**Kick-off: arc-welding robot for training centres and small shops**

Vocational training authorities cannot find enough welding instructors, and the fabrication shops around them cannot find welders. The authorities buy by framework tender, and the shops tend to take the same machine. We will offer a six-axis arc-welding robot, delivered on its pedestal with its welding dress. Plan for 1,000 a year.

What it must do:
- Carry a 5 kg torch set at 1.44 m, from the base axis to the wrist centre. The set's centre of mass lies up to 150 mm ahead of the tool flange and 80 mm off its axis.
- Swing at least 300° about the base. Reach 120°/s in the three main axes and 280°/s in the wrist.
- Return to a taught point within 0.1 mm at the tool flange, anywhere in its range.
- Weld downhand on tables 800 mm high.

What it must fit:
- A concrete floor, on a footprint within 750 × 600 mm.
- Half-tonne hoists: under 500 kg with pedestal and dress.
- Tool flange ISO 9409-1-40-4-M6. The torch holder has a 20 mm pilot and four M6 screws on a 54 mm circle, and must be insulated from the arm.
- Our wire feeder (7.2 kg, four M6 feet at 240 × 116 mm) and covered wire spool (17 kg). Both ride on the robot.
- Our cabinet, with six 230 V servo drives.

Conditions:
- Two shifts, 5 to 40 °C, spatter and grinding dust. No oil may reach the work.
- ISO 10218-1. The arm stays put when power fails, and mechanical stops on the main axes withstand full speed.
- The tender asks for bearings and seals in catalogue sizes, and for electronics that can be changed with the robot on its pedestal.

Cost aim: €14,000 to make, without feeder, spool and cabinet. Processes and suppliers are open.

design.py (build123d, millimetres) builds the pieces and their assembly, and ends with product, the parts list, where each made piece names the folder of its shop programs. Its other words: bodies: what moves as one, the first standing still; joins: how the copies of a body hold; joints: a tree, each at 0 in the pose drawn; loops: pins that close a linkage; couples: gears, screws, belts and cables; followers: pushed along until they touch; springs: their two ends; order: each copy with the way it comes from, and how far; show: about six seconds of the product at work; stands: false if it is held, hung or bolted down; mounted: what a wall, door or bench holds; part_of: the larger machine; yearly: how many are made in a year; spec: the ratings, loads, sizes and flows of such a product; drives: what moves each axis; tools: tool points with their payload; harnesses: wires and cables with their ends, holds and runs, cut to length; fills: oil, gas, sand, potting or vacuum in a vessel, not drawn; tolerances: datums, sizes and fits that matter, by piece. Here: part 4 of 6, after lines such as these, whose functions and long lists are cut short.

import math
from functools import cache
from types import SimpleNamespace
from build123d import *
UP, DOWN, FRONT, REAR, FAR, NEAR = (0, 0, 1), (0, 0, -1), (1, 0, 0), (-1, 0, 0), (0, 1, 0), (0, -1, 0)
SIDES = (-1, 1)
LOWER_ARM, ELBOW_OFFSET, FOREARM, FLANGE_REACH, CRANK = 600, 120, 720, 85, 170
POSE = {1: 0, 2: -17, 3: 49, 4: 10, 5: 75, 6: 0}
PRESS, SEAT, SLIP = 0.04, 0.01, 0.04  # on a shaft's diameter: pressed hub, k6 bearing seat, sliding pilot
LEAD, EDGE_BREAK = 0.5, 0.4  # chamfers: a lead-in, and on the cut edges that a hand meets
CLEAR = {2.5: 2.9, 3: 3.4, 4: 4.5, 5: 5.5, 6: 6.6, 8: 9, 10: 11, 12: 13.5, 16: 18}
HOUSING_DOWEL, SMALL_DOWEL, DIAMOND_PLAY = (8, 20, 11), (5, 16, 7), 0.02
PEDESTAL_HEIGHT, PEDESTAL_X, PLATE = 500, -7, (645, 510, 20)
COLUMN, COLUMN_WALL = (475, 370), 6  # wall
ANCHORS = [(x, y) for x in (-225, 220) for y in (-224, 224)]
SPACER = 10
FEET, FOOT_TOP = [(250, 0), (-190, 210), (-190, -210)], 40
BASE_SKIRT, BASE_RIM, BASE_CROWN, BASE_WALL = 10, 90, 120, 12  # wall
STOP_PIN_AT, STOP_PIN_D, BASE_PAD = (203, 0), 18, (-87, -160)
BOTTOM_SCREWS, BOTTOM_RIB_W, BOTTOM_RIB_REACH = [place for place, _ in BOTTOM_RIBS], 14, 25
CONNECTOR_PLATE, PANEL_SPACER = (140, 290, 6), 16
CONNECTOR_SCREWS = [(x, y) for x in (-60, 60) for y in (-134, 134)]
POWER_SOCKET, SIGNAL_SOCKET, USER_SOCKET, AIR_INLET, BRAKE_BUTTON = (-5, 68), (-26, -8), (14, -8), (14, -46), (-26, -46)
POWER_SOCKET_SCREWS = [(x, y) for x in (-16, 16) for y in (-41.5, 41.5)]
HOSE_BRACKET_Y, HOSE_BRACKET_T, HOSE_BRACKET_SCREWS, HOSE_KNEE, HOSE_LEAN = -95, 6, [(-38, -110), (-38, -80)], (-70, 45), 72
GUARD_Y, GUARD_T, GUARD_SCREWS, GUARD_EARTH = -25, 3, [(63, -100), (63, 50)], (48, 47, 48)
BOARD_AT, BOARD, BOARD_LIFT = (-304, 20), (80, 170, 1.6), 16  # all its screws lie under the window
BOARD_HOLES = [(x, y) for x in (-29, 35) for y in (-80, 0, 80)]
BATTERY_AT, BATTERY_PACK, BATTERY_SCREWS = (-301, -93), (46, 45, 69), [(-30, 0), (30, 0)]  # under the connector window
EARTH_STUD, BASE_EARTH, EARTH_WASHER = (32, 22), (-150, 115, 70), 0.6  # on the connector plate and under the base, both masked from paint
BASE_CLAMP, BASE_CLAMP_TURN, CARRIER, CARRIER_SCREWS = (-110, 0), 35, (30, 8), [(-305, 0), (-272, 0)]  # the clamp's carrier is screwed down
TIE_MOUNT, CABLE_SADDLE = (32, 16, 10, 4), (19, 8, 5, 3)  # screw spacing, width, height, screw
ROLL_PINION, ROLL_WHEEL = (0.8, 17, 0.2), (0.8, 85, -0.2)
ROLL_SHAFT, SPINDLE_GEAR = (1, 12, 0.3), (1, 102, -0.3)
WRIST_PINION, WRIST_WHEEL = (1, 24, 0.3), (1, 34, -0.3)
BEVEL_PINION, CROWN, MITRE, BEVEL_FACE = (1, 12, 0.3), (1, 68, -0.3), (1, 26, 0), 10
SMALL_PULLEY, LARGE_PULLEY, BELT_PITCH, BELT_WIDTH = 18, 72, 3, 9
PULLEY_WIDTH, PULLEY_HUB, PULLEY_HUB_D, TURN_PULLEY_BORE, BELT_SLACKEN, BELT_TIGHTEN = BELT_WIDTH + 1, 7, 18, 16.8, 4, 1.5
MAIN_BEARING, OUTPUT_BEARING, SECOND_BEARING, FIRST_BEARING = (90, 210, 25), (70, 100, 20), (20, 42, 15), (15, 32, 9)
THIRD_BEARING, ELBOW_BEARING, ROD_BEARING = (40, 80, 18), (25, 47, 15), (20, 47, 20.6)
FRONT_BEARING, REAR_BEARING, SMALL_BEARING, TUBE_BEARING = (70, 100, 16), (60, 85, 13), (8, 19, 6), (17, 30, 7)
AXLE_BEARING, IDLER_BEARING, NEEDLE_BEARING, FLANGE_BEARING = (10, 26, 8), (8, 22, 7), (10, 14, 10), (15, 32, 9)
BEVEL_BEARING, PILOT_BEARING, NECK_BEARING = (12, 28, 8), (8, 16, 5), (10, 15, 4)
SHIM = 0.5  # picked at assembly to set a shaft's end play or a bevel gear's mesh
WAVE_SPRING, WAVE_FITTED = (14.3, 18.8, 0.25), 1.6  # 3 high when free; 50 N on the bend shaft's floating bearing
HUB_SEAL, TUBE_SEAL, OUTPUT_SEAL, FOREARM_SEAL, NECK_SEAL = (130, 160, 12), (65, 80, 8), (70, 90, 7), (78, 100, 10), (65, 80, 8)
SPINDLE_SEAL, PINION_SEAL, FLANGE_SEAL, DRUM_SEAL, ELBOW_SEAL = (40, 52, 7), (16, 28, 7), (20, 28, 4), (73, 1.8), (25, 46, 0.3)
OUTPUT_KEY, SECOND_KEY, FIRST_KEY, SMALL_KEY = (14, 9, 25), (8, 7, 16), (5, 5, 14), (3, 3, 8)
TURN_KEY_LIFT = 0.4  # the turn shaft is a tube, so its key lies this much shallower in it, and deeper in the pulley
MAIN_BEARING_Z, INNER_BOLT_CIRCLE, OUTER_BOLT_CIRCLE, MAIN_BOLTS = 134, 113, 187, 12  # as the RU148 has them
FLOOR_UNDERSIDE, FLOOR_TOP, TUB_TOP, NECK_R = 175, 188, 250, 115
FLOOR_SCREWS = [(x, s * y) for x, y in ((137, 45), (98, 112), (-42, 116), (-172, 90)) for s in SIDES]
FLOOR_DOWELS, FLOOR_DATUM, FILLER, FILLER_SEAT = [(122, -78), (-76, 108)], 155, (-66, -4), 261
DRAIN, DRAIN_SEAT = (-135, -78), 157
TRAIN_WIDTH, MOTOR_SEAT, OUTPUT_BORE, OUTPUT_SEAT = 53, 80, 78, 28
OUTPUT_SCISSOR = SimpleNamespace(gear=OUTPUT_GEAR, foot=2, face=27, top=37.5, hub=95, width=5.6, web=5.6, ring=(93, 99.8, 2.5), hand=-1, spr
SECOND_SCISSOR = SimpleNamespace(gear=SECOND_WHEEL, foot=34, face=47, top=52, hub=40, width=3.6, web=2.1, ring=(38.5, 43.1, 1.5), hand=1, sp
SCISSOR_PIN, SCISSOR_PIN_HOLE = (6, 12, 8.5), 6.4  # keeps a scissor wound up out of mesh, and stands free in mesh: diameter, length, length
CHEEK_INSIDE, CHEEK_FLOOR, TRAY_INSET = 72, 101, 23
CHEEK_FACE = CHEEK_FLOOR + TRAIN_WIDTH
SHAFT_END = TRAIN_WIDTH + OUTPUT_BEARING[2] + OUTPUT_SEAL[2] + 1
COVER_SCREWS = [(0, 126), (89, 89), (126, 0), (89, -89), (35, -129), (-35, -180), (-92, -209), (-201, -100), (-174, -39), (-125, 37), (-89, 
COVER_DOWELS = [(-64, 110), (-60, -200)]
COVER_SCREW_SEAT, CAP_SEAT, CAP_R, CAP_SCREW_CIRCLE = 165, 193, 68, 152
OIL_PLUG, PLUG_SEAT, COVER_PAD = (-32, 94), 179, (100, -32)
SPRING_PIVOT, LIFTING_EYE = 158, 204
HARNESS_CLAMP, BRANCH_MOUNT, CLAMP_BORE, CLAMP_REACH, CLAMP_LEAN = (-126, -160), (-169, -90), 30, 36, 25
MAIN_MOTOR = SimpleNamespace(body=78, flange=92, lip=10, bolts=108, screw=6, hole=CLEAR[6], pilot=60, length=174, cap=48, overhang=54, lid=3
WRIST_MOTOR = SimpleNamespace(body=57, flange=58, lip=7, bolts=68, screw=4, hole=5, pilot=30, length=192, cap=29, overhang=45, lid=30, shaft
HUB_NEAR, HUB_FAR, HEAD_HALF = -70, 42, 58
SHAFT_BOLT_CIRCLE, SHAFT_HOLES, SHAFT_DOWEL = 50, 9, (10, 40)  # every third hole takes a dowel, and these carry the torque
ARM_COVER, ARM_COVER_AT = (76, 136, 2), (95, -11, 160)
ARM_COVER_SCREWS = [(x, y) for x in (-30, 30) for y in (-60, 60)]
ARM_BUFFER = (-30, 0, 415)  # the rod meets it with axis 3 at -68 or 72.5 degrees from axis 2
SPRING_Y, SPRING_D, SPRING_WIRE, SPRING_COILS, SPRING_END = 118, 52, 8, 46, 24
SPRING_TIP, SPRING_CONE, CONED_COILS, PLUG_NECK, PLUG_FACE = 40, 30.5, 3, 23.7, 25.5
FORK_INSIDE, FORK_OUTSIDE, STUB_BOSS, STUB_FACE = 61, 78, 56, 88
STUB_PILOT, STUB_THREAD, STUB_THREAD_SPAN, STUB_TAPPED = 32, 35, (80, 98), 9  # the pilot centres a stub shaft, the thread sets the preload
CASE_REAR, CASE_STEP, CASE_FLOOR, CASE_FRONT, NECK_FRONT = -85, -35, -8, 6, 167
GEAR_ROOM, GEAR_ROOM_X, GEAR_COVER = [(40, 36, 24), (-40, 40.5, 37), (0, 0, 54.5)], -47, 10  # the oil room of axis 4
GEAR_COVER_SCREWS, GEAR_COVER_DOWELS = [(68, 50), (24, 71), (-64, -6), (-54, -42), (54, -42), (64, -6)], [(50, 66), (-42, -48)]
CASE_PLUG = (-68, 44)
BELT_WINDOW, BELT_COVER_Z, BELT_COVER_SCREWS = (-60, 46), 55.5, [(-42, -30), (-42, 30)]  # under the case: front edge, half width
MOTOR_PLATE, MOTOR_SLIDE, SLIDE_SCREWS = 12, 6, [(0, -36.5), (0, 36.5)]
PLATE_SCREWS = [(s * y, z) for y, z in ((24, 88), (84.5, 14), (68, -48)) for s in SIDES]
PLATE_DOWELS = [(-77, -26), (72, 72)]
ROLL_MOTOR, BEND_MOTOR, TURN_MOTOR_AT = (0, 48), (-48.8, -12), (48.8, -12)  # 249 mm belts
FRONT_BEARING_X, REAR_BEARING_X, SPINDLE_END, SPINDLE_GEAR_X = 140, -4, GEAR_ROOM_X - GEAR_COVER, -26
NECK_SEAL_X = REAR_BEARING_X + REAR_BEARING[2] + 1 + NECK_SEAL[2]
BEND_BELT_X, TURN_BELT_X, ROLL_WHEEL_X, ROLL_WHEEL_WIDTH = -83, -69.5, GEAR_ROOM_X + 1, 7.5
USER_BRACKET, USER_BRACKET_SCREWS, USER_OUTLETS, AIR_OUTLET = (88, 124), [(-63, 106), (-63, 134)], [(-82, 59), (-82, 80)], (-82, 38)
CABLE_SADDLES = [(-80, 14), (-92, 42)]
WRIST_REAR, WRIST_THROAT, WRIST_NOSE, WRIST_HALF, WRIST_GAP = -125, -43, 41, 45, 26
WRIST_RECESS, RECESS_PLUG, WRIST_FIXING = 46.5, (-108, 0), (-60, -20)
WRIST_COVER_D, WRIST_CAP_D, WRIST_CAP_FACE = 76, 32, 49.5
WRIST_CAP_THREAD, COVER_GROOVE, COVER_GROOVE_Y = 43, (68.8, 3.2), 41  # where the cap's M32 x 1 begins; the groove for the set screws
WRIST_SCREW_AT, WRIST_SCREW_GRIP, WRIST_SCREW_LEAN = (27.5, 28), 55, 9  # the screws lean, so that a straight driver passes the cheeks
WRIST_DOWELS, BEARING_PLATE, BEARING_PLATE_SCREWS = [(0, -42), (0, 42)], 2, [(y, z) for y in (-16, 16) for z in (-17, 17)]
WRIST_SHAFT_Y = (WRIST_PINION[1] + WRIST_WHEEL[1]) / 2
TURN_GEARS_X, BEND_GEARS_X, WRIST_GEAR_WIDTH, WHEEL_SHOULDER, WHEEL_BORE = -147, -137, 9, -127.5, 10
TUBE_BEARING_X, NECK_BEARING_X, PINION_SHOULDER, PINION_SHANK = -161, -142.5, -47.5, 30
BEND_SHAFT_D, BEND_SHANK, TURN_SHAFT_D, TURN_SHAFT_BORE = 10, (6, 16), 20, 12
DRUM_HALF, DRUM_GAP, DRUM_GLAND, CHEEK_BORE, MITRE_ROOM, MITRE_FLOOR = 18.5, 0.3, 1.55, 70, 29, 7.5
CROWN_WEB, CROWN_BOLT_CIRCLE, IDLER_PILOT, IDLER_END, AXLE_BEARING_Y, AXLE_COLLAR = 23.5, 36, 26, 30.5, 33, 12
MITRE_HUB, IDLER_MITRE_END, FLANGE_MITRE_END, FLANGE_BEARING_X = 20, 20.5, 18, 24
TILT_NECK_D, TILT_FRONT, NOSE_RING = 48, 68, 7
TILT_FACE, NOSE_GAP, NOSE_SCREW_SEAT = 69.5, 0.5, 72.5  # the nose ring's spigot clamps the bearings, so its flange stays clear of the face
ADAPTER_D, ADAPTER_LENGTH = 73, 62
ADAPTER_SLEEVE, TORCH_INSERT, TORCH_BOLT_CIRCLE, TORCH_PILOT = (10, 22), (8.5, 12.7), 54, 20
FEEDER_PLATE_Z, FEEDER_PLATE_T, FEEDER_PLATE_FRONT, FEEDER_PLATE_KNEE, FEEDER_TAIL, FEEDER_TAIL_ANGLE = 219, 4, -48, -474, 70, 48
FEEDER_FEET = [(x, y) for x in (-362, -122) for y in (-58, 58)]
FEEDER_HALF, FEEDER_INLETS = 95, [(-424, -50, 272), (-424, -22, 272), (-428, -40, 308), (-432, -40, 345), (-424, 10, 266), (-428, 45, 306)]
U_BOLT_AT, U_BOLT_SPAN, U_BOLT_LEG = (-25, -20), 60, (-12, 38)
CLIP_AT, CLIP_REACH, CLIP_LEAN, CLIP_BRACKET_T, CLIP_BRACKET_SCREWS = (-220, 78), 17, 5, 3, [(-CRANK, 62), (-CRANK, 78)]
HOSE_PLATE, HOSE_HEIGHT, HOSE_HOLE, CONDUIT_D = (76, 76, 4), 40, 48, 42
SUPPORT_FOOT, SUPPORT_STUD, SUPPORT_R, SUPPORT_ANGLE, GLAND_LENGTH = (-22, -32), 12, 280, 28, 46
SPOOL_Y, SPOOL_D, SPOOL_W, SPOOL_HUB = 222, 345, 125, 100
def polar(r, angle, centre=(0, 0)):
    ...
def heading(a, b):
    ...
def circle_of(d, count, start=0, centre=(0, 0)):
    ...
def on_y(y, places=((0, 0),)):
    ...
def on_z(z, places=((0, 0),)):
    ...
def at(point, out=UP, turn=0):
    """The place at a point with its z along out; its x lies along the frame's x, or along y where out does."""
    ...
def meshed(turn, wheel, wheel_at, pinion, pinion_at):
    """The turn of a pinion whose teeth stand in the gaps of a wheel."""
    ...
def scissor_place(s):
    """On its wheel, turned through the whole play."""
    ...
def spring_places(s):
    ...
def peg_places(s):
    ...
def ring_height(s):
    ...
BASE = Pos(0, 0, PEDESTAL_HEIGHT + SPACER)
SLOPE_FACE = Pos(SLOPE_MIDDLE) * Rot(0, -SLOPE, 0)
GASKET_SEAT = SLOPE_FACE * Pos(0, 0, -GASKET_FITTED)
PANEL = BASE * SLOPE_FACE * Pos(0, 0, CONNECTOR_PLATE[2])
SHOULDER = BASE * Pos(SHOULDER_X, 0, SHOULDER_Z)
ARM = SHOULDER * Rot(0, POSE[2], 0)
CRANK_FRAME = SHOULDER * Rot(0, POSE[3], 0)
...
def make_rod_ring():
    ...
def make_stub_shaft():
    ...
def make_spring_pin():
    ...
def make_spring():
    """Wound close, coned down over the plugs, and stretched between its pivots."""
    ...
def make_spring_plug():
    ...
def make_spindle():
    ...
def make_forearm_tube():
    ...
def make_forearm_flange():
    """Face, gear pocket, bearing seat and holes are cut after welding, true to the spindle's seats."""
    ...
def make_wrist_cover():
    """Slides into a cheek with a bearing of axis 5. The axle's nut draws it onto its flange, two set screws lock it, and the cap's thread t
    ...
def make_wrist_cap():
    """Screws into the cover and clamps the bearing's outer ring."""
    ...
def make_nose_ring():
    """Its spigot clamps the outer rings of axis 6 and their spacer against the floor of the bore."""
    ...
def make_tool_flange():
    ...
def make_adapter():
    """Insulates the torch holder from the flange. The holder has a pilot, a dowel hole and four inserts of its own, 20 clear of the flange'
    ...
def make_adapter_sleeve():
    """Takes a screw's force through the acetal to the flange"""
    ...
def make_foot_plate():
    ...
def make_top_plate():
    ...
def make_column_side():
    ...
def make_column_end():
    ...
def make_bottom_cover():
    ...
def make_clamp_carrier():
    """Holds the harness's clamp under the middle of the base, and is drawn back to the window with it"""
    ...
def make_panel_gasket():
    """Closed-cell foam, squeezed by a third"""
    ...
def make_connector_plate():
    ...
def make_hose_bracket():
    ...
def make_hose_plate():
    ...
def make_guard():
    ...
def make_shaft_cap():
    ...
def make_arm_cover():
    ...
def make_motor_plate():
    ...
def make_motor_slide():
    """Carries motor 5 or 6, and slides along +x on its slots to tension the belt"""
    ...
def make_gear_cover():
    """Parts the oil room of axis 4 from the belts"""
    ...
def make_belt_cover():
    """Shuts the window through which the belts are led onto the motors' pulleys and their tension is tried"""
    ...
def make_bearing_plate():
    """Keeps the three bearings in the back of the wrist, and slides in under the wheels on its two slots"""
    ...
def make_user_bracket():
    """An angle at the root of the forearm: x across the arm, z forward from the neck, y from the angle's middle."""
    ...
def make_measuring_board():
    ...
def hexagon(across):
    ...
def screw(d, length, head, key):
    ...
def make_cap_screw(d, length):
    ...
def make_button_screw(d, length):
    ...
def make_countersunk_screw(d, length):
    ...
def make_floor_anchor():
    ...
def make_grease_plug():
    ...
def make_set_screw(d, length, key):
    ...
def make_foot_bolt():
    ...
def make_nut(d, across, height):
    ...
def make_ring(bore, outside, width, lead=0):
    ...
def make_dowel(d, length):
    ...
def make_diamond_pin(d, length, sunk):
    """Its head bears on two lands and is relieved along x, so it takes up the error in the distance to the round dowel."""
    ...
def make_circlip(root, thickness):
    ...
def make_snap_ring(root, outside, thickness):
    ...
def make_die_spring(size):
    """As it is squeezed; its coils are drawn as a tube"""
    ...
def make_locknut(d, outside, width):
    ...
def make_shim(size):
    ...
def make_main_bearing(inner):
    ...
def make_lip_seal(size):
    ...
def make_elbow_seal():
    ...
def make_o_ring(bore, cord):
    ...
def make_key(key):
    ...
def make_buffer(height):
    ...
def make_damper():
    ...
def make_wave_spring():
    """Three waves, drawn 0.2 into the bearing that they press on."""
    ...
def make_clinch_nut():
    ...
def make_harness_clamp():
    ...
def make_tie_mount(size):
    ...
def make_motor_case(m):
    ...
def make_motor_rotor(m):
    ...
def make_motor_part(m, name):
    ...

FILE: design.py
def bevel_gear(gear, mate, face, back, bore, web=None):
    """A straight bevel gear with spherical involute flanks, apex at the origin. Back: the corners of its hub; web: where its dished front lies."""
    module, count, shift = gear
    cone, reach = math.atan2(count, mate[1]), module * math.hypot(count, mate[1]) / 2
    base, top, root = math.asin(math.sin(cone) * math.cos(math.radians(20))), module * (shift + 1), module * (shift - 1.25)

    def corner(height, share=1):
        return share * (reach * math.sin(cone) + height * math.cos(cone)), share * (reach * math.cos(cone) - height * math.sin(cone))

    def involute(slope):
        return math.acos(min(math.cos(slope) / math.cos(base), 1)) / math.sin(base) - math.acos(min(math.tan(base) / math.tan(slope), 1))

    def flank_point(slope, side, share):
        angle = side * (math.radians(180 / count - half_tooth(*gear, module * count / 2)) + involute(slope) - involute(cone))
        ray = Vector(math.sin(slope) * math.cos(angle), math.sin(slope) * math.sin(angle), math.cos(slope))
        return ray * (share * reach / ray.dot(Vector(math.sin(cone), 0, math.cos(cone))))

    def gap(share):
        floor, crest = (cone + math.atan(h / reach) for h in (root, top + 0.05))
        foot = max(base, floor + 0.002)
        left, right = ([flank_point(foot + (crest - foot) * t, s, share) for t in (0, 0.08, 0.25, 0.5, 0.75, 1)] for s in SIDES)
        over = corner(top + module / 2, share)
        ends = [[left[0], *(flank_point(floor, s, share) for s in SIDES), right[0]], [left[-1], Vector(over[0], 0, over[1]), right[-1]]]
        return Face(Wire([Edge.make_spline(left), Edge.make_spline(right), *(Edge.make_line(a, b) for run in ends for a, b in zip(run, run[1:]))]))

    small = 1 - face / reach
    inner = corner(root - 0.3, small)
    front = web or inner[1]
    spun([(bore / 2, front), (inner[0], front), inner, corner(top, small), corner(top), corner(root - 0.35), *back, (bore / 2, back[-1][1])])
    cutter = loft([gap(small - 0.05), gap(1.03)], ruled=True, mode=Mode.PRIVATE)
    with PolarLocations(0, count, 180 / count):
        add(cutter, mode=Mode.SUBTRACT)


def make_bevel_pinion():
    """Cut on its own shank, which runs in the front bearing; a shim under its shoulder gives it the mounting distance that is marked on it."""
    shank, shoulder = BEVEL_BEARING[0] / 2, -PINION_SHOULDER - SHIM
    with BuildPart() as part:
        bevel_gear(BEVEL_PINION, CROWN, BEVEL_FACE, [(5, 35.5), (7.25, 38), (7.25, shoulder), (shank, shoulder), (shank, shoulder + PINION_SHANK - LEAD), (shank - LEAD, shoulder + PINION_SHANK)], 0)
    return part.part


def make_bend_crown():
    back, web = WRIST_SHAFT_Y - DRUM_HALF, WRIST_SHAFT_Y - CROWN_WEB
    with BuildPart() as part:
        bevel_gear(CROWN, BEVEL_PINION, BEVEL_FACE, [(33, back)], AXLE_COLLAR + 2, web)
        turned(WRIST_SHAFT_Y - IDLER_END + 0.5, [(18, back)], AXLE_COLLAR + 0.01, 0)
        drilled(on_z(web, CROWN_BOLTS), DOWN, CLEAR[4], back - web, sink=2.24 * 4)
        drilled(on_z(web, [CROWN_DOWEL]), DOWN, 5, back - web)
    return part.part


def make_turn_crown():
    back, web = WRIST_SHAFT_Y - DRUM_HALF - 0.5, WRIST_SHAFT_Y - CROWN_WEB
    with BuildPart() as part:
        bevel_gear(CROWN, BEVEL_PINION, BEVEL_FACE, [(33, back)], IDLER_PILOT, web)
        drilled(on_z(back, CROWN_BOLTS), UP, CLEAR[3], back - web, sink=2.24 * 3)
    return part.part


def make_mitre(bore, end):
    with BuildPart() as part:
        bevel_gear(MITRE, MITRE, 5, [(MITRE_HUB / 2, 15), (MITRE_HUB / 2, end)], bore)
    return part.part


def pulley_r(count):
    return count * BELT_PITCH / 2 / math.pi - 0.38


def pulley_screws():
    """Where a motor pulley's two set screws stand on its hub, and the way that they come from."""
    return [((*polar(PULLEY_HUB_D / 2, a), -PULLEY_HUB / 2), out) for a, out in ((0, FRONT), (90, FAR))]


def make_small_pulley():
    with BuildPart() as part:
        turned(-PULLEY_HUB, [(PULLEY_HUB_D, 0), (2 * pulley_r(SMALL_PULLEY), PULLEY_WIDTH)], WRIST_MOTOR.shaft + SLIP / 2)
        for point, out in pulley_screws():
            drilled([point], out, 3, 6)
    return part.part


def make_large_pulley(bore, key_lift=0):
    r, width = pulley_r(LARGE_PULLEY), PULLEY_WIDTH
    with BuildPart() as part:
        spun([(bore / 2 + SLIP / 2, -1), (r + 3, -1), (r + 3, 0), (r, 0), (r, width), (r + 3, width), (r + 3, width + 1), (bore / 2 + SLIP / 2, width + 1)])
        keyway(SMALL_KEY, bore + 2 * key_lift, -1, width + 1)
    return part.part


def make_belt():
    """The teeth of belts and pulleys are left off"""
    wheels = [(0, 0, pulley_r(LARGE_PULLEY)), (math.hypot(*BEND_MOTOR), 0, pulley_r(SMALL_PULLEY))]
    with BuildPart() as part:
        slab(wrap(wheels, -1.3), "Z", 0.5, 0.5 + BELT_WIDTH)
        slab(wrap(wheels), "Z", 0.5, 0.5 + BELT_WIDTH, Mode.SUBTRACT)
    return part.part


def make_rod_end():
    with BuildPart() as part:
        spun([(0, -4), (15, -4), (16, -3), (16, 3), (15, 4), (0, 4)], [at((0, 0, 0), FAR)])
        turned(12, [(7, 12, 19), (12, 50)])
        slab(disc(18.1), "Y", -5, 5, Mode.SUBTRACT)
    return part.part


def make_power_socket():
    with BuildPart() as part:
        slab(centred(43, 93, 4), "Z", 0, 4)
        slab(centred(43, 73, 5), "Z", 4, 27)
        slab(centred(35, 65, 3), "Z", 16, 27, Mode.SUBTRACT)
        slab(centred(33, 63, 3), "Z", -8, 0)
        drilled(on_z(4, POWER_SOCKET_SCREWS), UP, CLEAR[4], 4)
    return part.part


def make_round_socket(thread, collar, height, behind, mouth):
    with BuildPart() as part:
        turned(-behind, [(thread, 0), (collar, 4), (collar - 3, height)], [(0, height - 6), (mouth, height)])
    return part.part


def make_battery():
    with BuildPart() as part:
        slab(centred(70, 20, 3), "Z", 0, 3)
        slab(centred(*BATTERY_PACK[:2], 11), "Z", 0, BATTERY_PACK[2])  # six sub-C cells
        drilled(on_z(3, BATTERY_SCREWS), UP, CLEAR[3], 3)
    return part.part


def make_hose_gland():
    with BuildPart() as part:
        turned(-GLAND_LENGTH, [(52, -36), (57, -30), (54, -5), (60, 0), (HOSE_HOLE, 13)], CONDUIT_D)
    return part.part


def make_hose_support():
    """A spring arm with a band that eases the conduit out of its gland."""
    pivot = Axis((0, -SUPPORT_R, -GLAND_LENGTH), REAR)
    with BuildPart() as part:
        slab(disc(8, SUPPORT_FOOT), "Z", 0, SUPPORT_STUD)
        slab(disc(15, SUPPORT_FOOT), "Z", -GLAND_LENGTH, 0)
        revolve(level("Z", -GLAND_LENGTH) * disc(15, SUPPORT_FOOT), pivot, SUPPORT_ANGLE)
        band = wrap([(0, 0, CONDUIT_D / 2 + 2), (*SUPPORT_FOOT, 9)]) - disc(CONDUIT_D)
        extrude(SUPPORT_BAND * band, 6, both=True)
    return part.part


def make_spool():
    r = SPOOL_D / 2
    with BuildPart() as part:
        spun([(12, 0), (40, 0), (46, 5), (r - 35, 5), (r - 33, 1), (r - 28, 1), (r - 26, 5), (r - 24, 5), (r - 14, 12), (r - 10, 40), (r, 42), (r, 54), (r - 10, 56), (r - 14, SPOOL_W - 10), (r - 26, SPOOL_W),
              (52, SPOOL_W), (40, SPOOL_HUB), (12, SPOOL_HUB)])
        with BuildSketch(Plane.XY.offset(-2)) as ribs:
            with PolarLocations(92, 8):
                SlotOverall(76, 14)
        extrude(ribs.sketch, 8, taper=-20)
    return part.part


def make_feeder():
    side = [(-402, 247, 14), (-76, 247, 14), (-72, 392, 30), (-140, 458, 60), (-368, 458, 50), (-418, 398, 24)]
    door = [(-334, 298, 26), (-146, 298, 40), (-122, 372, -30), (-88, 392, 8), (-144, 446, 50), (-364, 446, 40), (-400, 398, 8), (-362, 376, -20)]
    lid = [(-344, 284, 36), (-136, 284, 50), (-111, 362, 16), (-50, 386, 4), (-50, 480, 4), (-440, 480, 4), (-440, 400, 4), (-374, 367, 16)]
    shell = [(-FEEDER_HALF, 12), (4 - FEEDER_HALF, 4), (12 - FEEDER_HALF, 0), (FEEDER_HALF - 12, 0), (FEEDER_HALF - 4, 4), (FEEDER_HALF, 12)]
    with BuildPart() as part:
        tapered(rounded, side, "Y", shell)
        slab(rounded(lid) - rounded(lid, 2), "Y", -FEEDER_HALF, FEEDER_HALF, Mode.SUBTRACT)  # the seam of its lid
        tapered(rounded, side, "Y", [(0.98 * y, inset + 1) for y, inset in shell])
        tapered(rounded, [(x, z, abs(r)) for x, z, r in door], "Y", [(1 - FEEDER_HALF, 1), (-8 - FEEDER_HALF, 4), (-11 - FEEDER_HALF, 8)])
        for x in (-281, -242, -203):
            tapered(rounded, [(x - 10, 290, 0), (x + 10, 290, 0), (x + 10, 450, 0), (x - 10, 450, 0)], "Y", [(-12 - FEEDER_HALF, 0), (-3 - FEEDER_HALF, 4)], Mode.SUBTRACT)
        feet = on_z(FEEDER_PLATE_Z + FEEDER_PLATE_T, FEEDER_FEET)
        boss(feet, DOWN, 24, 26)
        tapped(feet, DOWN, 6, 12)
        boss([(-18, -50, 326)], FRONT, 42, 40, 2)  # torch connector
        slab(Pos(-50, 326) * hexagon(40), "X", -78, -57)
        boss([(-46, -62, 272), (-58, -36, 272), (-58, -60, 368)], FRONT, 12, 34)  # gas and water couplings
        boss([(-58, 42, 392)], FRONT, 26, 26)
        boss(FEEDER_INLETS, REAR, 20, 30, 2)
    return part.part


# ---------------------------------------------------------------- assembly

def put(piece, places):
    return [place * piece for place in places]


def each(frame, points, out=UP, turn=0):
    return [frame * at(p, out, turn) for p in points]


def along(frames, *heights):
    return [frame * Pos(0, 0, z) for frame in frames for z in heights]


def both_sides(frame, y, places=((0, 0),)):
    return [place for s in SIDES for place in each(frame, on_y(s * y, places), (0, s, 0))]


def pin_pair(frame, points, out, depth):
    """The places of a dowel and its diamond pin, which stand this deep in a face; x runs from the one to the other."""
    a, b = (Vector(p) - Vector(out) * depth for p in points)
    return SimpleNamespace(dowel=frame * Plane(a, b - a, out).location, diamond=frame * Plane(b, b - a, out).location)


PEDESTAL = Pos(PEDESTAL_X, 0, 0)

BOTTOM = BASE * Pos(0, 0, BASE_SKIRT)
BOARD_FRAME = BOTTOM * Pos(*BOARD_AT, BOARD_LIFT)
BATTERY = BOTTOM * Pos(*BATTERY_AT, BOARD_LIFT)
OUTPUTS, SECONDS, FIRSTS = [t.frame for t in TRAINS[1:]], [t.second for t in TRAINS], [t.first for t in TRAINS]
GEARS = [t.frame for t in TRAINS]
SCISSORS = {"Output": (OUTPUT_SCISSOR, GEARS), "Second": (SECOND_SCISSOR, SECONDS)}
MAIN_MOTORS, MAIN_ROTORS = [t.motor for t in TRAINS], [t.rotor for t in TRAINS]
WRIST_MOTORS = [ELBOW * at((CASE_REAR - MOTOR_PLATE - slide, y, ELBOW_OFFSET + z), REAR, turn)
                for (y, z), slide, turn in ((ROLL_MOTOR, 0, 0), (BEND_MOTOR, MOTOR_SLIDE, 90), (TURN_MOTOR_AT, MOTOR_SLIDE, 90))]
MOTOR_SLIDES = [CASE_AXIS * at((*motor, CASE_REAR - MOTOR_PLATE - MOTOR_SLIDE), UP, turn) for motor, turn in ((BEND_MOTOR, 180), (TURN_MOTOR_AT, 0))]
ROLL_SHAFT_TURN = 180 + meshed(POSE[4], SPINDLE_GEAR, (0, 0), ROLL_SHAFT, ROLL_SHAFT_AT)
LAYSHAFT = CASE_AXIS * at((*ROLL_SHAFT_AT, 0), UP, ROLL_SHAFT_TURN)
ROLL_ROTOR = CASE_AXIS * at((*ROLL_MOTOR, 0), UP, meshed(ROLL_SHAFT_TURN, ROLL_WHEEL, ROLL_SHAFT_AT, ROLL_PINION, ROLL_MOTOR))
BELTS = [CASE_AXIS * at((0, 0, x), UP, heading((0, 0), motor)) for x, motor in ((BEND_BELT_X, BEND_MOTOR), (TURN_BELT_X, TURN_MOTOR_AT))]
MOTOR_PULLEYS = [belt * Pos(math.hypot(*BEND_MOTOR), 0) for belt in BELTS]
WRIST_DRIVE, IDLER = WRIST * at((0, 0, 0), FRONT), TILT * at((0, 0, 0), NEAR)
WRIST_SHAFTS = [WRIST_DRIVE * at((y, 0, 0), UP, meshed(0, WRIST_PINION, (0, 0), WRIST_WHEEL, (y, 0))) for y in (WRIST_SHAFT_Y, -WRIST_SHAFT_Y)]
BEVEL_PINIONS = [WRIST_DRIVE * at((s * WRIST_SHAFT_Y, 0, 0), DOWN, (180 + s * CROWN[1] * POSE[5]) / BEVEL_PINION[1]) for s in (1, -1)]
SMALL_KEYS = [LAYSHAFT * Pos(5, 0, ROLL_WHEEL_X + 7), ROLL * Pos(BEND_SHAFT_D / 2, 0, BEND_BELT_X + PULLEY_WIDTH / 2), ROLL * Pos(TURN_PULLEY_BORE / 2 + TURN_KEY_LIFT, 0, TURN_BELT_X + PULLEY_WIDTH / 2),
              *(f * Pos(WHEEL_BORE / 2, 0, WHEEL_SHOULDER - 5) for f in WRIST_SHAFTS)]
HOUSING_PINS = [pin_pair(BASE, on_z(FLOOR_TOP, FLOOR_DOWELS), DOWN, HOUSING_DOWEL[2]), *(pin_pair(SHOULDER, on_y(s * CHEEK_FACE, COVER_DOWELS), (0, s, 0), HOUSING_DOWEL[2]) for s in SIDES)]
PLATE_PINS = [pin_pair(CASE_AXIS, on_z(x, places), DOWN, SMALL_DOWEL[2]) for x, places in ((CASE_REAR, PLATE_DOWELS), (GEAR_ROOM_X, GEAR_COVER_DOWELS))]
WRIST_PINS = pin_pair(WRIST_DRIVE, on_z(WRIST_REAR, WRIST_DOWELS), UP, SMALL_DOWEL[2])
ROD_EYES = each(ROD, on_y(0, [(0, 0), (0, LOWER_ARM)]), FAR)
CLAMPS = [SHOULDER * at(*on_y(-CHEEK_INSIDE, [HARNESS_CLAMP]), FAR, CLAMP_LEAN), BOTTOM * at((*BASE_CLAMP, CARRIER[1]), UP, BASE_CLAMP_TURN)]
BRANCH, SADDLES = SHOULDER * at(*on_y(-CHEEK_INSIDE, [BRANCH_MOUNT]), FAR), each(ELBOW, on_y(1 - FORK_OUTSIDE, CABLE_SADDLES), NEAR)
EARTHS = [PANEL * at((*EARTH_STUD, -CONNECTOR_PLATE[2]), DOWN), BASE * at(BASE_EARTH, DOWN)]
CLIP = ELBOW * at(*on_y(-FORK_OUTSIDE, [CLIP_AT]), NEAR, CLIP_LEAN)
ARM_HATCH = ARM * at(ARM_COVER_AT, FRONT)
USER_FRAME = ELBOW * at((NECK_FRONT, 0, 0), FRONT)
HOSE_PLATES = [PANEL * Pos(HOSE_KNEE[0], HOSE_BRACKET_Y, HOSE_KNEE[1]) * Rot(0, 180 - HOSE_LEAN, 0) * at((-118, 0, HOSE_BRACKET_T), FRONT),
               ELBOW * FEEDER_TAIL_FRAME * at((-54, U_BOLT_AT[1], FEEDER_PLATE_T), FRONT)]
HOSE_GLANDS = [place * Pos(0, HOSE_HEIGHT, 0) for place in HOSE_PLATES]
BEARINGS = {
    "Output": along(OUTPUTS, -OUTPUT_BEARING[2], TRAIN_WIDTH),
    "Second": along(SECONDS, -SECOND_BEARING[2], TRAIN_WIDTH),
    "First": along(FIRSTS, -FIRST_BEARING[2], TRAIN_WIDTH),
    "Third": each(ARM, on_y(HUB_FAR), NEAR),
    "Elbow": both_sides(ELBOW, HEAD_HALF - ELBOW_BEARING[2]),
    "Rod": along(ROD_EYES, -ROD_BEARING[2] / 2),
    "Front": along([ROLL], FRONT_BEARING_X),
    "Rear": along([ROLL], REAR_BEARING_X),
    "Small": along([LAYSHAFT], GEAR_ROOM_X - SMALL_BEARING[2], CASE_FLOOR) + along([ROLL], CASE_REAR - SMALL_BEARING[2]),
    "Tube": along([ROLL], SPINDLE_END, FOREARM + TUBE_BEARING_X),
    "Neck": along([WRIST_DRIVE], NECK_BEARING_X),
    "Pilot": along([WRIST_DRIVE], WRIST_REAR),
    "Bevel": along(WRIST_SHAFTS, WRIST_REAR, PINION_SHOULDER - BEVEL_BEARING[2]),
    "Axle": both_sides(WRIST, AXLE_BEARING_Y),
    "Idler": along([IDLER], IDLER_END - IDLER_BEARING[2]),
    "Flange": along([FLANGE], FLANGE_BEARING_X, TILT_FRONT - FLANGE_BEARING[2]),
}

if __name__ == "__main__":
    assembly = Compound(children=[
        PEDESTAL * make_foot_plate(),  # Foot plate-1
        PEDESTAL * Pos(0, 0, PEDESTAL_HEIGHT - PLATE[2]) * make_top_plate(),  # Top plate-1
        *put(make_column_side(), both_sides(PEDESTAL, COLUMN[1] / 2 - COLUMN_WALL, [(0, PEDESTAL_HEIGHT / 2)])),  # Column side
        *put(make_column_end(), [PEDESTAL * at((s * (COLUMN[0] / 2 - COLUMN_WALL), 0, PEDESTAL_HEIGHT / 2), (s, 0, 0)) for s in SIDES]),  # Column end
        *put(make_floor_anchor(), each(PEDESTAL, on_z(PLATE[2], ANCHORS))),  # Floor anchor
        BASE * Pos(*FEET[0], -SPACER) * make_foot_spacer(),  # Foot spacer-1
        *put(make_foot_sleeve(), each(BASE, on_z(-SPACER, FEET[1:]))),  # Foot sleeve
        *put(make_foot_bolt(), each(BASE, on_z(-SPACER - PLATE[2] - 3, FEET), DOWN)),  # Foot bolt
        *put(make_ring(17, 30, 3), each(BASE, on_z(-SPACER - PLATE[2] - 3, FEET) + on_z(FOOT_TOP, FEET))),  # Foot washer
        *put(make_nut(16, 24, 14.8), each(BASE, on_z(FOOT_TOP + 3, FEET))),  # Foot nut

        BASE * make_base(),  # Base-1
        BASE * Pos(*STOP_PIN_AT, BASE_RIM + 4) * make_stop_pin(),  # Stop pin-1
        BOTTOM * Pos(0, 0, -2) * make_bottom_cover(),  # Bottom cover-1
        *put(make_button_screw(5, 10), each(BOTTOM, on_z(-2, BOTTOM_SCREWS), DOWN)),  # Bottom screw
        *put(make_ring(3, 4.2, BOARD_LIFT + 2), each(BOARD_FRAME, on_z(-BOARD_LIFT - 2, BOARD_HOLES)) + each(BATTERY, on_z(-BOARD_LIFT - 2, BATTERY_SCREWS))),  # Standoff
        BOARD_FRAME * make_measuring_board(),  # Measuring board-1
        *put(make_cap_screw(3, 6), each(BOARD_FRAME, on_z(BOARD[2], BOARD_HOLES)) + each(BATTERY, on_z(3, BATTERY_SCREWS))),  # Board screw
        BATTERY * make_battery(),  # Battery-1
        BOTTOM * make_clamp_carrier(),  # Clamp carrier-1
        *put(make_clinch_nut(), each(BOTTOM, on_z(-2, CARRIER_SCREWS), DOWN)),  # Carrier nut
        *put(make_cap_screw(5, 14), each(BOTTOM, on_z(CARRIER[1], CARRIER_SCREWS))),  # Carrier screw
        BASE * GASKET_SEAT * make_panel_gasket(),  # Panel gasket-1
        BASE * SLOPE_FACE * make_connector_plate(),  # Connector plate-1
        *put(make_ring(6.4, 12, 1.6), each(PANEL, on_z(0, CONNECTOR_SCREWS))),  # Panel washer
        *put(make_ring(6.4, 10, PANEL_SPACER), each(PANEL, on_z(1.6, CONNECTOR_SCREWS))),  # Panel spacer
        *put(make_cap_screw(6, 35), each(PANEL, on_z(1.6 + PANEL_SPACER, CONNECTOR_SCREWS))),  # Panel screw
        *put(make_cap_screw(6, 12), each(PANEL, on_z(HOSE_BRACKET_T, HOSE_BRACKET_SCREWS))),  # Hose bracket screw
        *put(make_ring(5.3, 10, EARTH_WASHER), EARTHS),  # Earth washer
        *put(make_cap_screw(5, 8), along(EARTHS, EARTH_WASHER)),  # Earth screw
        PANEL * Pos(*POWER_SOCKET) * make_power_socket(),  # Power socket-1
        *put(make_cap_screw(4, 8), each(PANEL * Pos(*POWER_SOCKET), on_z(4, POWER_SOCKET_SCREWS))),  # Socket screw
        *put(make_round_socket(20, 26, 22, 8, 18), each(PANEL, on_z(0, [SIGNAL_SOCKET, USER_SOCKET]))),  # Signal socket
        PANEL * Pos(*AIR_INLET) * make_round_socket(12, 18, 20, 12, 8),  # Air inlet-1
        PANEL * Pos(*BRAKE_BUTTON) * make_round_socket(12, 16, 11, 16, 0),  # Brake button-1
        PANEL * Pos(0, HOSE_BRACKET_Y) * make_hose_bracket(),  # Hose bracket-1
        PANEL * Pos(0, GUARD_Y) * make_guard(),  # Guard-1
        *put(make_cap_screw(5, 8), each(PANEL, on_z(GUARD_T, GUARD_SCREWS))),  # Guard screw
        PANEL * Pos(0, GUARD_Y) * at(GUARD_EARTH, FRONT) * make_button_screw(5, 6),  # Guard earth screw-1
        *put(make_hose_plate(), HOSE_PLATES),  # Hose plate
        *put(make_hose_gland(), HOSE_GLANDS),  # Hose gland
        *put(make_hose_support(), HOSE_GLANDS),  # Hose support
        *put(make_nut(8, 13, 6.8), [gland * at((*SUPPORT_FOOT, HOSE_PLATE[2]), UP, 25) for gland in HOSE_GLANDS]),  # Support nut
        *put(make_nut(HOSE_HOLE, 55, 7), along(HOSE_GLANDS, HOSE_PLATE[2])),  # Gland nut

        BASE * Pos(0, 0, MAIN_BEARING_Z) * make_main_bearing(inner=True),  # Main bearing inner-1
        BASE * Pos(0, 0, MAIN_BEARING_Z) * make_main_bearing(inner=False),  # Main bearing outer-1
        *put(make_cap_screw(8, 65), each(BASE, on_z(BASE_CROWN - 11, INNER_BOLTS), DOWN)),  # Inner ring screw
        *put(make_cap_screw(8, 30), each(BASE, on_z(MAIN_BEARING_Z + 9, OUTER_BOLTS), DOWN)),  # Outer ring screw
        TURN_TRAIN.frame * make_fixed_gear(),  # Fixed gear-1
        TURN_TRAIN.frame * Pos(0, 0, -HUB_SEAL[2]) * make_lip_seal(HUB_SEAL),  # Hub seal-1
        TURN_TRAIN.frame * Pos(0, 0, OUTPUT_SCISSOR.top - TUBE_SEAL[2]) * make_lip_seal(TUBE_SEAL),  # Tube seal-1
        BASE * make_gear_floor(),  # Gear floor-1
        *put(make_buffer(13), [BASE * place for place in TURN_BUFFERS]),  # Turn buffer
        BASE * make_gear_housing(),  # Gear housing-1
        *put(make_damper(), [SHOULDER * place for place in DAMPERS]),  # Shoulder damper
        BASE * make_central_tube(),  # Central tube-1
        *put(make_cap_screw(8, 25), each(BASE, on_z(FLOOR_UNDERSIDE, FLOOR_SCREWS), DOWN)),  # Floor screw
        *put(make_dowel(*HOUSING_DOWEL[:2]), [pair.dowel for pair in HOUSING_PINS]),  # Housing dowel
        *put(make_diamond_pin(*HOUSING_DOWEL), [pair.diamond for pair in HOUSING_PINS]),  # Diamond pin
        *put(screw(16, 10, [(8, 0), (11, 0), (11, 4), (10, 5)], 8), each(BASE, on_z(DRAIN_SEAT, [DRAIN]), DOWN) + both_sides(SHOULDER, PLUG_SEAT, [OIL_PLUG]) + each(BASE, on_z(FILLER_SEAT, [FILLER]))),  # Oil plug
        *put(make_harness_clamp(), CLAMPS),  # Harness clamp
        BRANCH * make_tie_mount(TIE_MOUNT),  # Tie mount-1
        *put(make_button_screw(4, 10), each(BRANCH, on_z(0.3 * TIE_MOUNT[2], mount_screws(TIE_MOUNT, (0, 0))))),  # Mount screw
        SHOULDER * make_near_cover(),  # Near cover-1
        SHOULDER * make_far_cover(),  # Far cover-1
        *put(make_cap_screw(8, 20), both_sides(SHOULDER, COVER_SCREW_SEAT, COVER_SCREWS)),  # Cover screw
        *put(make_shaft_cap(), [SHOULDER * at((0, s * CAP_SEAT, 0), (0, s, 0), -45 * s) for s in SIDES]),  # Shaft cap
        *put(make_button_screw(5, 10), both_sides(SHOULDER, CAP_SEAT + 3, CAP_SCREWS)),  # Cap screw

        *put(make_motor_case(MAIN_MOTOR), MAIN_MOTORS),  # Main motor
        *put(make_motor_part(MAIN_MOTOR, "winding"), MAIN_MOTORS),  # Main stator
        *put(make_motor_part(MAIN_MOTOR, "brake"), MAIN_MOTORS),  # Main brake
        *put(make_motor_part(MAIN_MOTOR, "resolver"), MAIN_MOTORS),  # Main resolver
        *put(make_motor_rotor(MAIN_MOTOR), MAIN_ROTORS),  # Main rotor
        *put(make_cap_screw(6, 20), [p for f in MAIN_MOTORS for p in each(f, on_z(MAIN_MOTOR.lip, circle_of(MAIN_MOTOR.bolts, 4, 45)))]),  # Main motor screw
        *put(make_motor_pinion(), MAIN_ROTORS),  # Motor pinion
        *put(make_first_shaft(), FIRSTS),  # First shaft
        *put(make_first_wheel(), FIRSTS),  # First wheel
        *put(make_key(FIRST_KEY), [f * Pos(17 / 2, 0, 11) for f in FIRSTS]),  # First key
        *put(make_second_shaft(), SECONDS),  # Second shaft
        *put(make_second_wheel(), SECONDS),  # Second wheel
        *put(make_key(SECOND_KEY), [*(f * Pos(25 / 2, 0, 43) for f in SECONDS), ROLL * Pos(56 / 2, 0, SPINDLE_GEAR_X + 11.5)]),  # Second key
        *put(make_output_shaft(), OUTPUTS),  # Output shaft
        *put(make_output_gear(), OUTPUTS),  # Output gear
        *put(make_key(OUTPUT_KEY), [f * Pos(OUTPUT_BORE / 2, 0, 3.5 + OUTPUT_SEAT / 2) for f in OUTPUTS]),  # Output key
        *put(make_output_scissor(), [f * scissor_place(OUTPUT_SCISSOR) for f in GEARS]),  # Output scissor
        *put(make_output_peg(), [f * place for f in GEARS for place in peg_places(OUTPUT_SCISSOR)]),  # Output peg
        *put(make_die_spring(OUTPUT_SCISSOR.spring), [f * place for f in GEARS for place in spring_places(OUTPUT_SCISSOR)]),  # Output spring
        *put(make_snap_ring(*OUTPUT_SCISSOR.ring), along(GEARS, ring_height(OUTPUT_SCISSOR))),  # Output snap ring
        *put(make_second_scissor(), [f * scissor_place(SECOND_SCISSOR) for f in SECONDS]),  # Second scissor
        *put(make_second_peg(), [f * place for f in SECONDS for place in peg_places(SECOND_SCISSOR)]),  # Second peg
        *put(make_die_spring(SECOND_SCISSOR.spring), [f * place for f in SECONDS for place in spring_places(SECOND_SCISSOR)]),  # Second spring
        *put(make_snap_ring(*SECOND_SCISSOR.ring), along(SECONDS, ring_height(SECOND_SCISSOR))),  # Second snap ring
        *put(make_ring(3.6, *SCISSOR_PIN[:2], 0.4), [f * Pos(s.radius, 0, s.face - SCISSOR_PIN[2]) for s, frames in SCISSORS.values() for f in frames]),  # Scissor pin
        *put(make_lip_seal(OUTPUT_SEAL), along(OUTPUTS, CHEEK_INSIDE + 0.5 - CHEEK_FLOOR) + [f * at((0, 0, SHAFT_END), DOWN) for f in OUTPUTS]),  # Output seal
        *put(make_shim(OUTPUT_BEARING), along(OUTPUTS, TRAIN_WIDTH + OUTPUT_BEARING[2])),  # Output shim
        *put(make_shim(SECOND_BEARING), along(SECONDS, TRAIN_WIDTH + SECOND_BEARING[2])),  # Second shim
        *put(make_shim(FIRST_BEARING), along(FIRSTS, TRAIN_WIDTH + FIRST_BEARING[2])),  # First shim
        *put(make_cap_screw(10, 130), [p for f in OUTPUTS for p in each(f, on_z(SHAFT_END, shaft_bolts()))]),  # Shaft screw
        *put(make_dowel(*SHAFT_DOWEL), both_sides(SHOULDER, -HUB_NEAR - 18.5, shaft_dowels())),  # Shaft dowel

        ARM * make_lower_arm(),  # Lower arm-1
        ARM_HATCH * make_arm_cover(),  # Arm cover-1
        *put(make_button_screw(4, 8), each(ARM_HATCH, on_z(ARM_COVER[2], ARM_COVER_SCREWS))),  # Arm cover screw
        ARM * at(ARM_BUFFER, REAR) * make_buffer(13),  # Arm buffer-1
        CRANK_FRAME * make_crank(),  # Crank-1
        ROD_EYES[0] * make_crank_pin(),  # Crank pin-1
        ROD_EYES[0] * Pos(0, 0, -ROD_BEARING[2] / 2 - 1.2) * make_circlip(19, 1.2),  # Circlip-1
        ROD * make_rod(),  # Rod-1
        ROD_EYES[0] * make_rod_cap(),  # Rod cap-1
        ROD_EYES[1] * make_rod_ring(),  # Rod ring-1
        ROD_EYES[1] * make_tail_pin(),  # Tail pin-1
        ROD_EYES[1] * make_tail_sleeve(),  # Tail sleeve-1
        *put(make_elbow_seal(), both_sides(ELBOW, HEAD_HALF)),  # Elbow seal
        *put(make_stub_shaft(), both_sides(ELBOW, 0)),  # Stub shaft
        *put(make_locknut(STUB_THREAD, 52, 8), both_sides(ELBOW, STUB_FACE)),  # Stub locknut

        *put(make_spring(), along(SPRING_FEET, SPRING_END)),  # Spring
        *put(make_spring_plug(), SPRING_ENDS),  # Spring plug
        *put(make_rod_end(), SPRING_ENDS),  # Rod end
        *put(make_nut(12, 18, 6), along(SPRING_ENDS, PLUG_FACE - 6)),  # Rod end nut

        *put(make_circlip(11.5, 1), both_sides(SHOULDER, SPRING_Y - 6, [(0, SPRING_PIVOT)])),  # Pin circlip
        *put(make_ring(12, 18, 10, 1), [end * at((0, -5, 0), FAR) for end in SPRING_ENDS]),  # Rod end ball
        SHOULDER * at((0, 0, SPRING_PIVOT), NEAR) * make_spring_pin(),  # Spring pin-1
        *put(make_ring(13, 24, 2.5), both_sides(ELBOW, SPRING_Y + 5)),  # Spring washer
        *put(make_cap_screw(12, 25), both_sides(ELBOW, SPRING_Y + 7.5)),  # Spring screw

        ELBOW * make_elbow_housing(),  # Elbow housing-1
        CASE_AXIS * Pos(0, 0, SPINDLE_END) * make_gear_cover(),  # Gear cover-1
        *put(make_cap_screw(4, 16), each(CASE_AXIS, on_z(SPINDLE_END, GEAR_COVER_SCREWS), DOWN)),  # Gear cover screw
        CASE_AXIS * Pos(0, 0, GEAR_ROOM_X - SPINDLE_SEAL[2]) * make_lip_seal(SPINDLE_SEAL),  # Spindle seal-1
        CASE_AXIS * Pos(*ROLL_MOTOR, GEAR_ROOM_X - PINION_SEAL[2]) * make_lip_seal(PINION_SEAL),  # Pinion seal-1
        CASE_AXIS * Pos(*CASE_PLUG, CASE_FRONT + 3) * make_set_screw(10, 10, 5),  # Case plug-1
        ELBOW * Pos(0, 0, BELT_COVER_Z - 2) * make_belt_cover(),  # Belt cover-1
        *put(make_button_screw(4, 8), each(ELBOW, on_z(BELT_COVER_Z - 2, BELT_COVER_SCREWS), DOWN)),  # Belt cover screw
        CASE_AXIS * Pos(0, 0, CASE_REAR - MOTOR_PLATE) * make_motor_plate(),  # Motor plate-1
        CASE_AXIS * Pos(0, 0, CASE_REAR - SMALL_BEARING[2] - WAVE_FITTED) * make_wave_spring(),  # Wave spring-1
        *put(make_cap_screw(5, 20), each(CASE_AXIS, on_z(CASE_REAR - MOTOR_PLATE, PLATE_SCREWS), DOWN)),  # Plate screw
        *put(make_dowel(*SMALL_DOWEL[:2]), [pair.dowel for pair in PLATE_PINS]),  # Plate dowel
        *put(make_diamond_pin(*SMALL_DOWEL), [pair.diamond for pair in (*PLATE_PINS, WRIST_PINS)]),  # Small diamond pin
        *put(make_motor_slide(), MOTOR_SLIDES),  # Motor slide
        *put(make_ring(5.3, 10, 1), [p for f in MOTOR_SLIDES for p in each(f, on_z(0, SLIDE_SCREWS), DOWN)]),  # Slide washer
        *put(make_cap_screw(5, 16), [p for f in MOTOR_SLIDES for p in each(f, on_z(-1, SLIDE_SCREWS), DOWN)]),  # Slide screw
        *put(make_motor_case(WRIST_MOTOR), WRIST_MOTORS),  # Wrist motor
        *put(make_motor_part(WRIST_MOTOR, "winding"), WRIST_MOTORS),  # Wrist stator
        *put(make_motor_part(WRIST_MOTOR, "brake"), WRIST_MOTORS),  # Wrist brake
        *put(make_motor_part(WRIST_MOTOR, "resolver"), WRIST_MOTORS),  # Wrist resolver
        *put(make_motor_rotor(WRIST_MOTOR), WRIST_MOTORS),  # Wrist rotor
        *put(make_cap_screw(4, 16), each(WRIST_MOTORS[0], on_z(WRIST_MOTOR.lip, WRIST_MOTOR_BOLTS))),  # Wrist motor screw
        *put(make_cap_screw(4, 12), [p for f in WRIST_MOTORS[1:] for p in each(f, on_z(WRIST_MOTOR.lip, WRIST_MOTOR_BOLTS))]),  # Belt motor screw
        ROLL_ROTOR * make_pinion_sleeve(),  # Pinion sleeve-1
        ROLL_ROTOR * make_roll_pinion(),  # Roll pinion-1
        LAYSHAFT * make_roll_wheel(),  # Roll wheel-1
        LAYSHAFT * make_roll_shaft(),  # Roll shaft-1
        ROLL * make_spindle_gear(),  # Spindle gear-1
        ROLL * make_spindle(),  # Spindle-1
        ROLL * Pos(0, 0, SPINDLE_GEAR_X - 11) * make_locknut(55, 75, 11),  # Spindle locknut-1
        CASE_AXIS * Pos(0, 0, FRONT_BEARING_X - SHIM) * make_shim(FRONT_BEARING),  # Front shim-1
        ROLL * at((0, 0, NECK_FRONT), DOWN) * make_lip_seal(FOREARM_SEAL),  # Forearm seal-1
        ROLL * at((0, 0, NECK_SEAL_X), DOWN) * make_lip_seal(NECK_SEAL),  # Neck seal-1
        ROLL * make_forearm_tube(),  # Forearm tube-1
        ROLL * make_forearm_flange(),  # Forearm flange-1
        ROLL * make_bend_shaft(),  # Bend shaft-1
        ROLL * make_turn_shaft(),  # Turn shaft-1
        ROLL * Pos(0, 0, BEND_BELT_X) * make_large_pulley(BEND_SHAFT_D),  # Bend pulley-1
        ROLL * Pos(0, 0, TURN_BELT_X) * make_large_pulley(TURN_PULLEY_BORE, TURN_KEY_LIFT),  # Turn pulley-1
        *put(make_small_pulley(), MOTOR_PULLEYS),  # Motor pulley
        *put(make_set_screw(3, 4, 1.5), [f * at(*place) for f in MOTOR_PULLEYS for place in pulley_screws()]),  # Pulley screw
        *put(make_belt(), BELTS),  # Belt
        *put(make_key(SMALL_KEY), SMALL_KEYS),  # Small key
        USER_FRAME * Pos(0, USER_BRACKET[0]) * make_user_bracket(),  # User bracket-1
        *put(make_cap_screw(5, 12), each(USER_FRAME, on_z(2, USER_BRACKET_SCREWS))),  # Bracket screw
        *put(make_round_socket(12, 18, 16, 14, 0), each(USER_FRAME, on_z(0, USER_OUTLETS), DOWN)),  # User outlet
        *put(make_tie_mount(CABLE_SADDLE), SADDLES),  # Cable saddle
        *put(make_button_screw(3, 8), [p for f in SADDLES for p in each(f, on_z(0.3 * CABLE_SADDLE[2], mount_screws(CABLE_SADDLE, (0, 0))))]),  # Saddle screw
        USER_FRAME * at((*AIR_OUTLET, 0), DOWN) * make_round_socket(12, 17, 16, 12, 0),  # Air outlet-1

        WRIST * make_wrist_housing(),  # Wrist housing-1
        *put(make_cap_screw(5, 65), along([WRIST * place for place in WRIST_SCREWS], WRIST_SCREW_GRIP)),  # Wrist screw
        *put(make_dowel(*SMALL_DOWEL[:2]), [WRIST_PINS.dowel] + each(TILT, on_y(CROWN_WEB, [CROWN_DOWEL]), NEAR)),  # Wrist dowel
        WRIST_DRIVE * Pos(0, 0, WRIST_REAR - BEARING_PLATE) * make_bearing_plate(),  # Bearing plate-1
        *put(make_button_screw(3, 8), each(WRIST_DRIVE, on_z(WRIST_REAR - BEARING_PLATE, BEARING_PLATE_SCREWS), DOWN)),  # Bearing plate screw
        WRIST_DRIVE * make_bend_pinion(),  # Bend pinion-1
        WRIST_DRIVE * make_turn_pinion(),  # Turn pinion-1
        WRIST_SHAFTS[0] * make_bend_wheel(),  # Bend wheel-1
        WRIST_SHAFTS[1] * make_turn_wheel(),  # Turn wheel-1
        *put(make_wrist_shaft(), WRIST_SHAFTS),  # Wrist shaft
        *put(make_bevel_pinion(), BEVEL_PINIONS),  # Bevel pinion
        *put(make_ring(12.1, 16, SHIM), along(WRIST_SHAFTS, PINION_SHOULDER)),  # Pinion shim
        TILT * at((0, WRIST_SHAFT_Y, 0), NEAR) * make_bend_crown(),  # Bend crown-1
        *put(make_countersunk_screw(4, 12), each(TILT, on_y(CROWN_WEB, CROWN_BOLTS), FAR)),  # Crown screw
        TILT * at((0, -WRIST_SHAFT_Y, 0), FAR) * make_turn_crown(),  # Turn crown-1
        *put(make_countersunk_screw(3, 10), each(IDLER, on_z(DRUM_HALF + 0.5, CROWN_BOLTS), DOWN)),  # Idler screw
        IDLER * make_idler_hub(),  # Idler hub-1
        IDLER * Pos(0, 0, IDLER_END - IDLER_BEARING[2] - SHIM) * make_ring(16, IDLER_BEARING[1], SHIM),  # Idler shim-1
        IDLER * make_mitre(NEEDLE_BEARING[1] - PRESS / 2, IDLER_MITRE_END),  # Idler mitre-1
        IDLER * Pos(0, 0, IDLER_MITRE_END - NEEDLE_BEARING[2]) * make_ring(NEEDLE_BEARING[0] + 0.03, *NEEDLE_BEARING[1:], 0.3),  # Needle bearing-1
        FLANGE * Rot(0, 0, 180 / MITRE[1]) * make_mitre(10, FLANGE_MITRE_END),  # Flange mitre-1
        FLANGE * Pos(0, 0, FLANGE_MITRE_END) * make_ring(10.1, 16, SHIM),  # Mitre shim-1
        TILT * make_tilt_body(),  # Tilt body-1
        *put(make_o_ring(*DRUM_SEAL), both_sides(TILT, DRUM_HALF + DRUM_GAP - DRUM_GLAND / 2)),  # Drum seal
        TILT * at((0, 0, 0), FAR) * make_tilt_axle(),  # Tilt axle-1
        *put(make_nut(8, 13, 4), both_sides(TILT, AXLE_BEARING_Y + AXLE_BEARING[2])),  # Axle nut
        *put(make_axle_spacer(), both_sides(WRIST, 0)),  # Axle spacer
        *put(make_wrist_cover(), both_sides(WRIST, 0)),  # Wrist cover
        *put(make_set_screw(3, 6, 1.5), along([WRIST * place for place in WRIST_COVER_SCREWS], COVER_GROOVE[0] / 2 + 6)),  # Wrist cover screw
        *put(make_wrist_cap(), both_sides(WRIST, 0)),  # Wrist cap
        *put(make_grease_plug(), both_sides(WRIST, WRIST_CAP_FACE) + both_sides(WRIST, WRIST_RECESS, [RECESS_PLUG])),  # Grease plug
        FLANGE * make_nose_ring(),  # Nose ring-1
        FLANGE * at((0, 0, TILT_FRONT + NOSE_RING), DOWN) * make_lip_seal(FLANGE_SEAL),  # Flange seal-1
        *put(make_cap_screw(2.5, 10), each(FLANGE, on_z(NOSE_SCREW_SEAT, FLANGE_BOLTS))),  # Nose screw
        FLANGE * make_tool_flange(),  # Tool flange-1
        FLANGE * make_flange_spacer(),  # Flange spacer-1
        FLANGE * Pos(0, 0, FLANGE_BEARING_X - 5) * make_locknut(15, 25, 5),  # Flange locknut-1
        FLANGE * make_adapter(),  # Adapter-1
        *put(make_adapter_sleeve(), each(FLANGE, on_z(FLANGE_REACH, FLANGE_BOLTS))),  # Adapter sleeve
        *put(make_ring(6, TORCH_INSERT[0] + 2 * PRESS, TORCH_INSERT[1], 0.3), each(FLANGE, on_z(FLANGE_REACH + ADAPTER_LENGTH, TORCH_BOLTS), DOWN)),  # Adapter insert
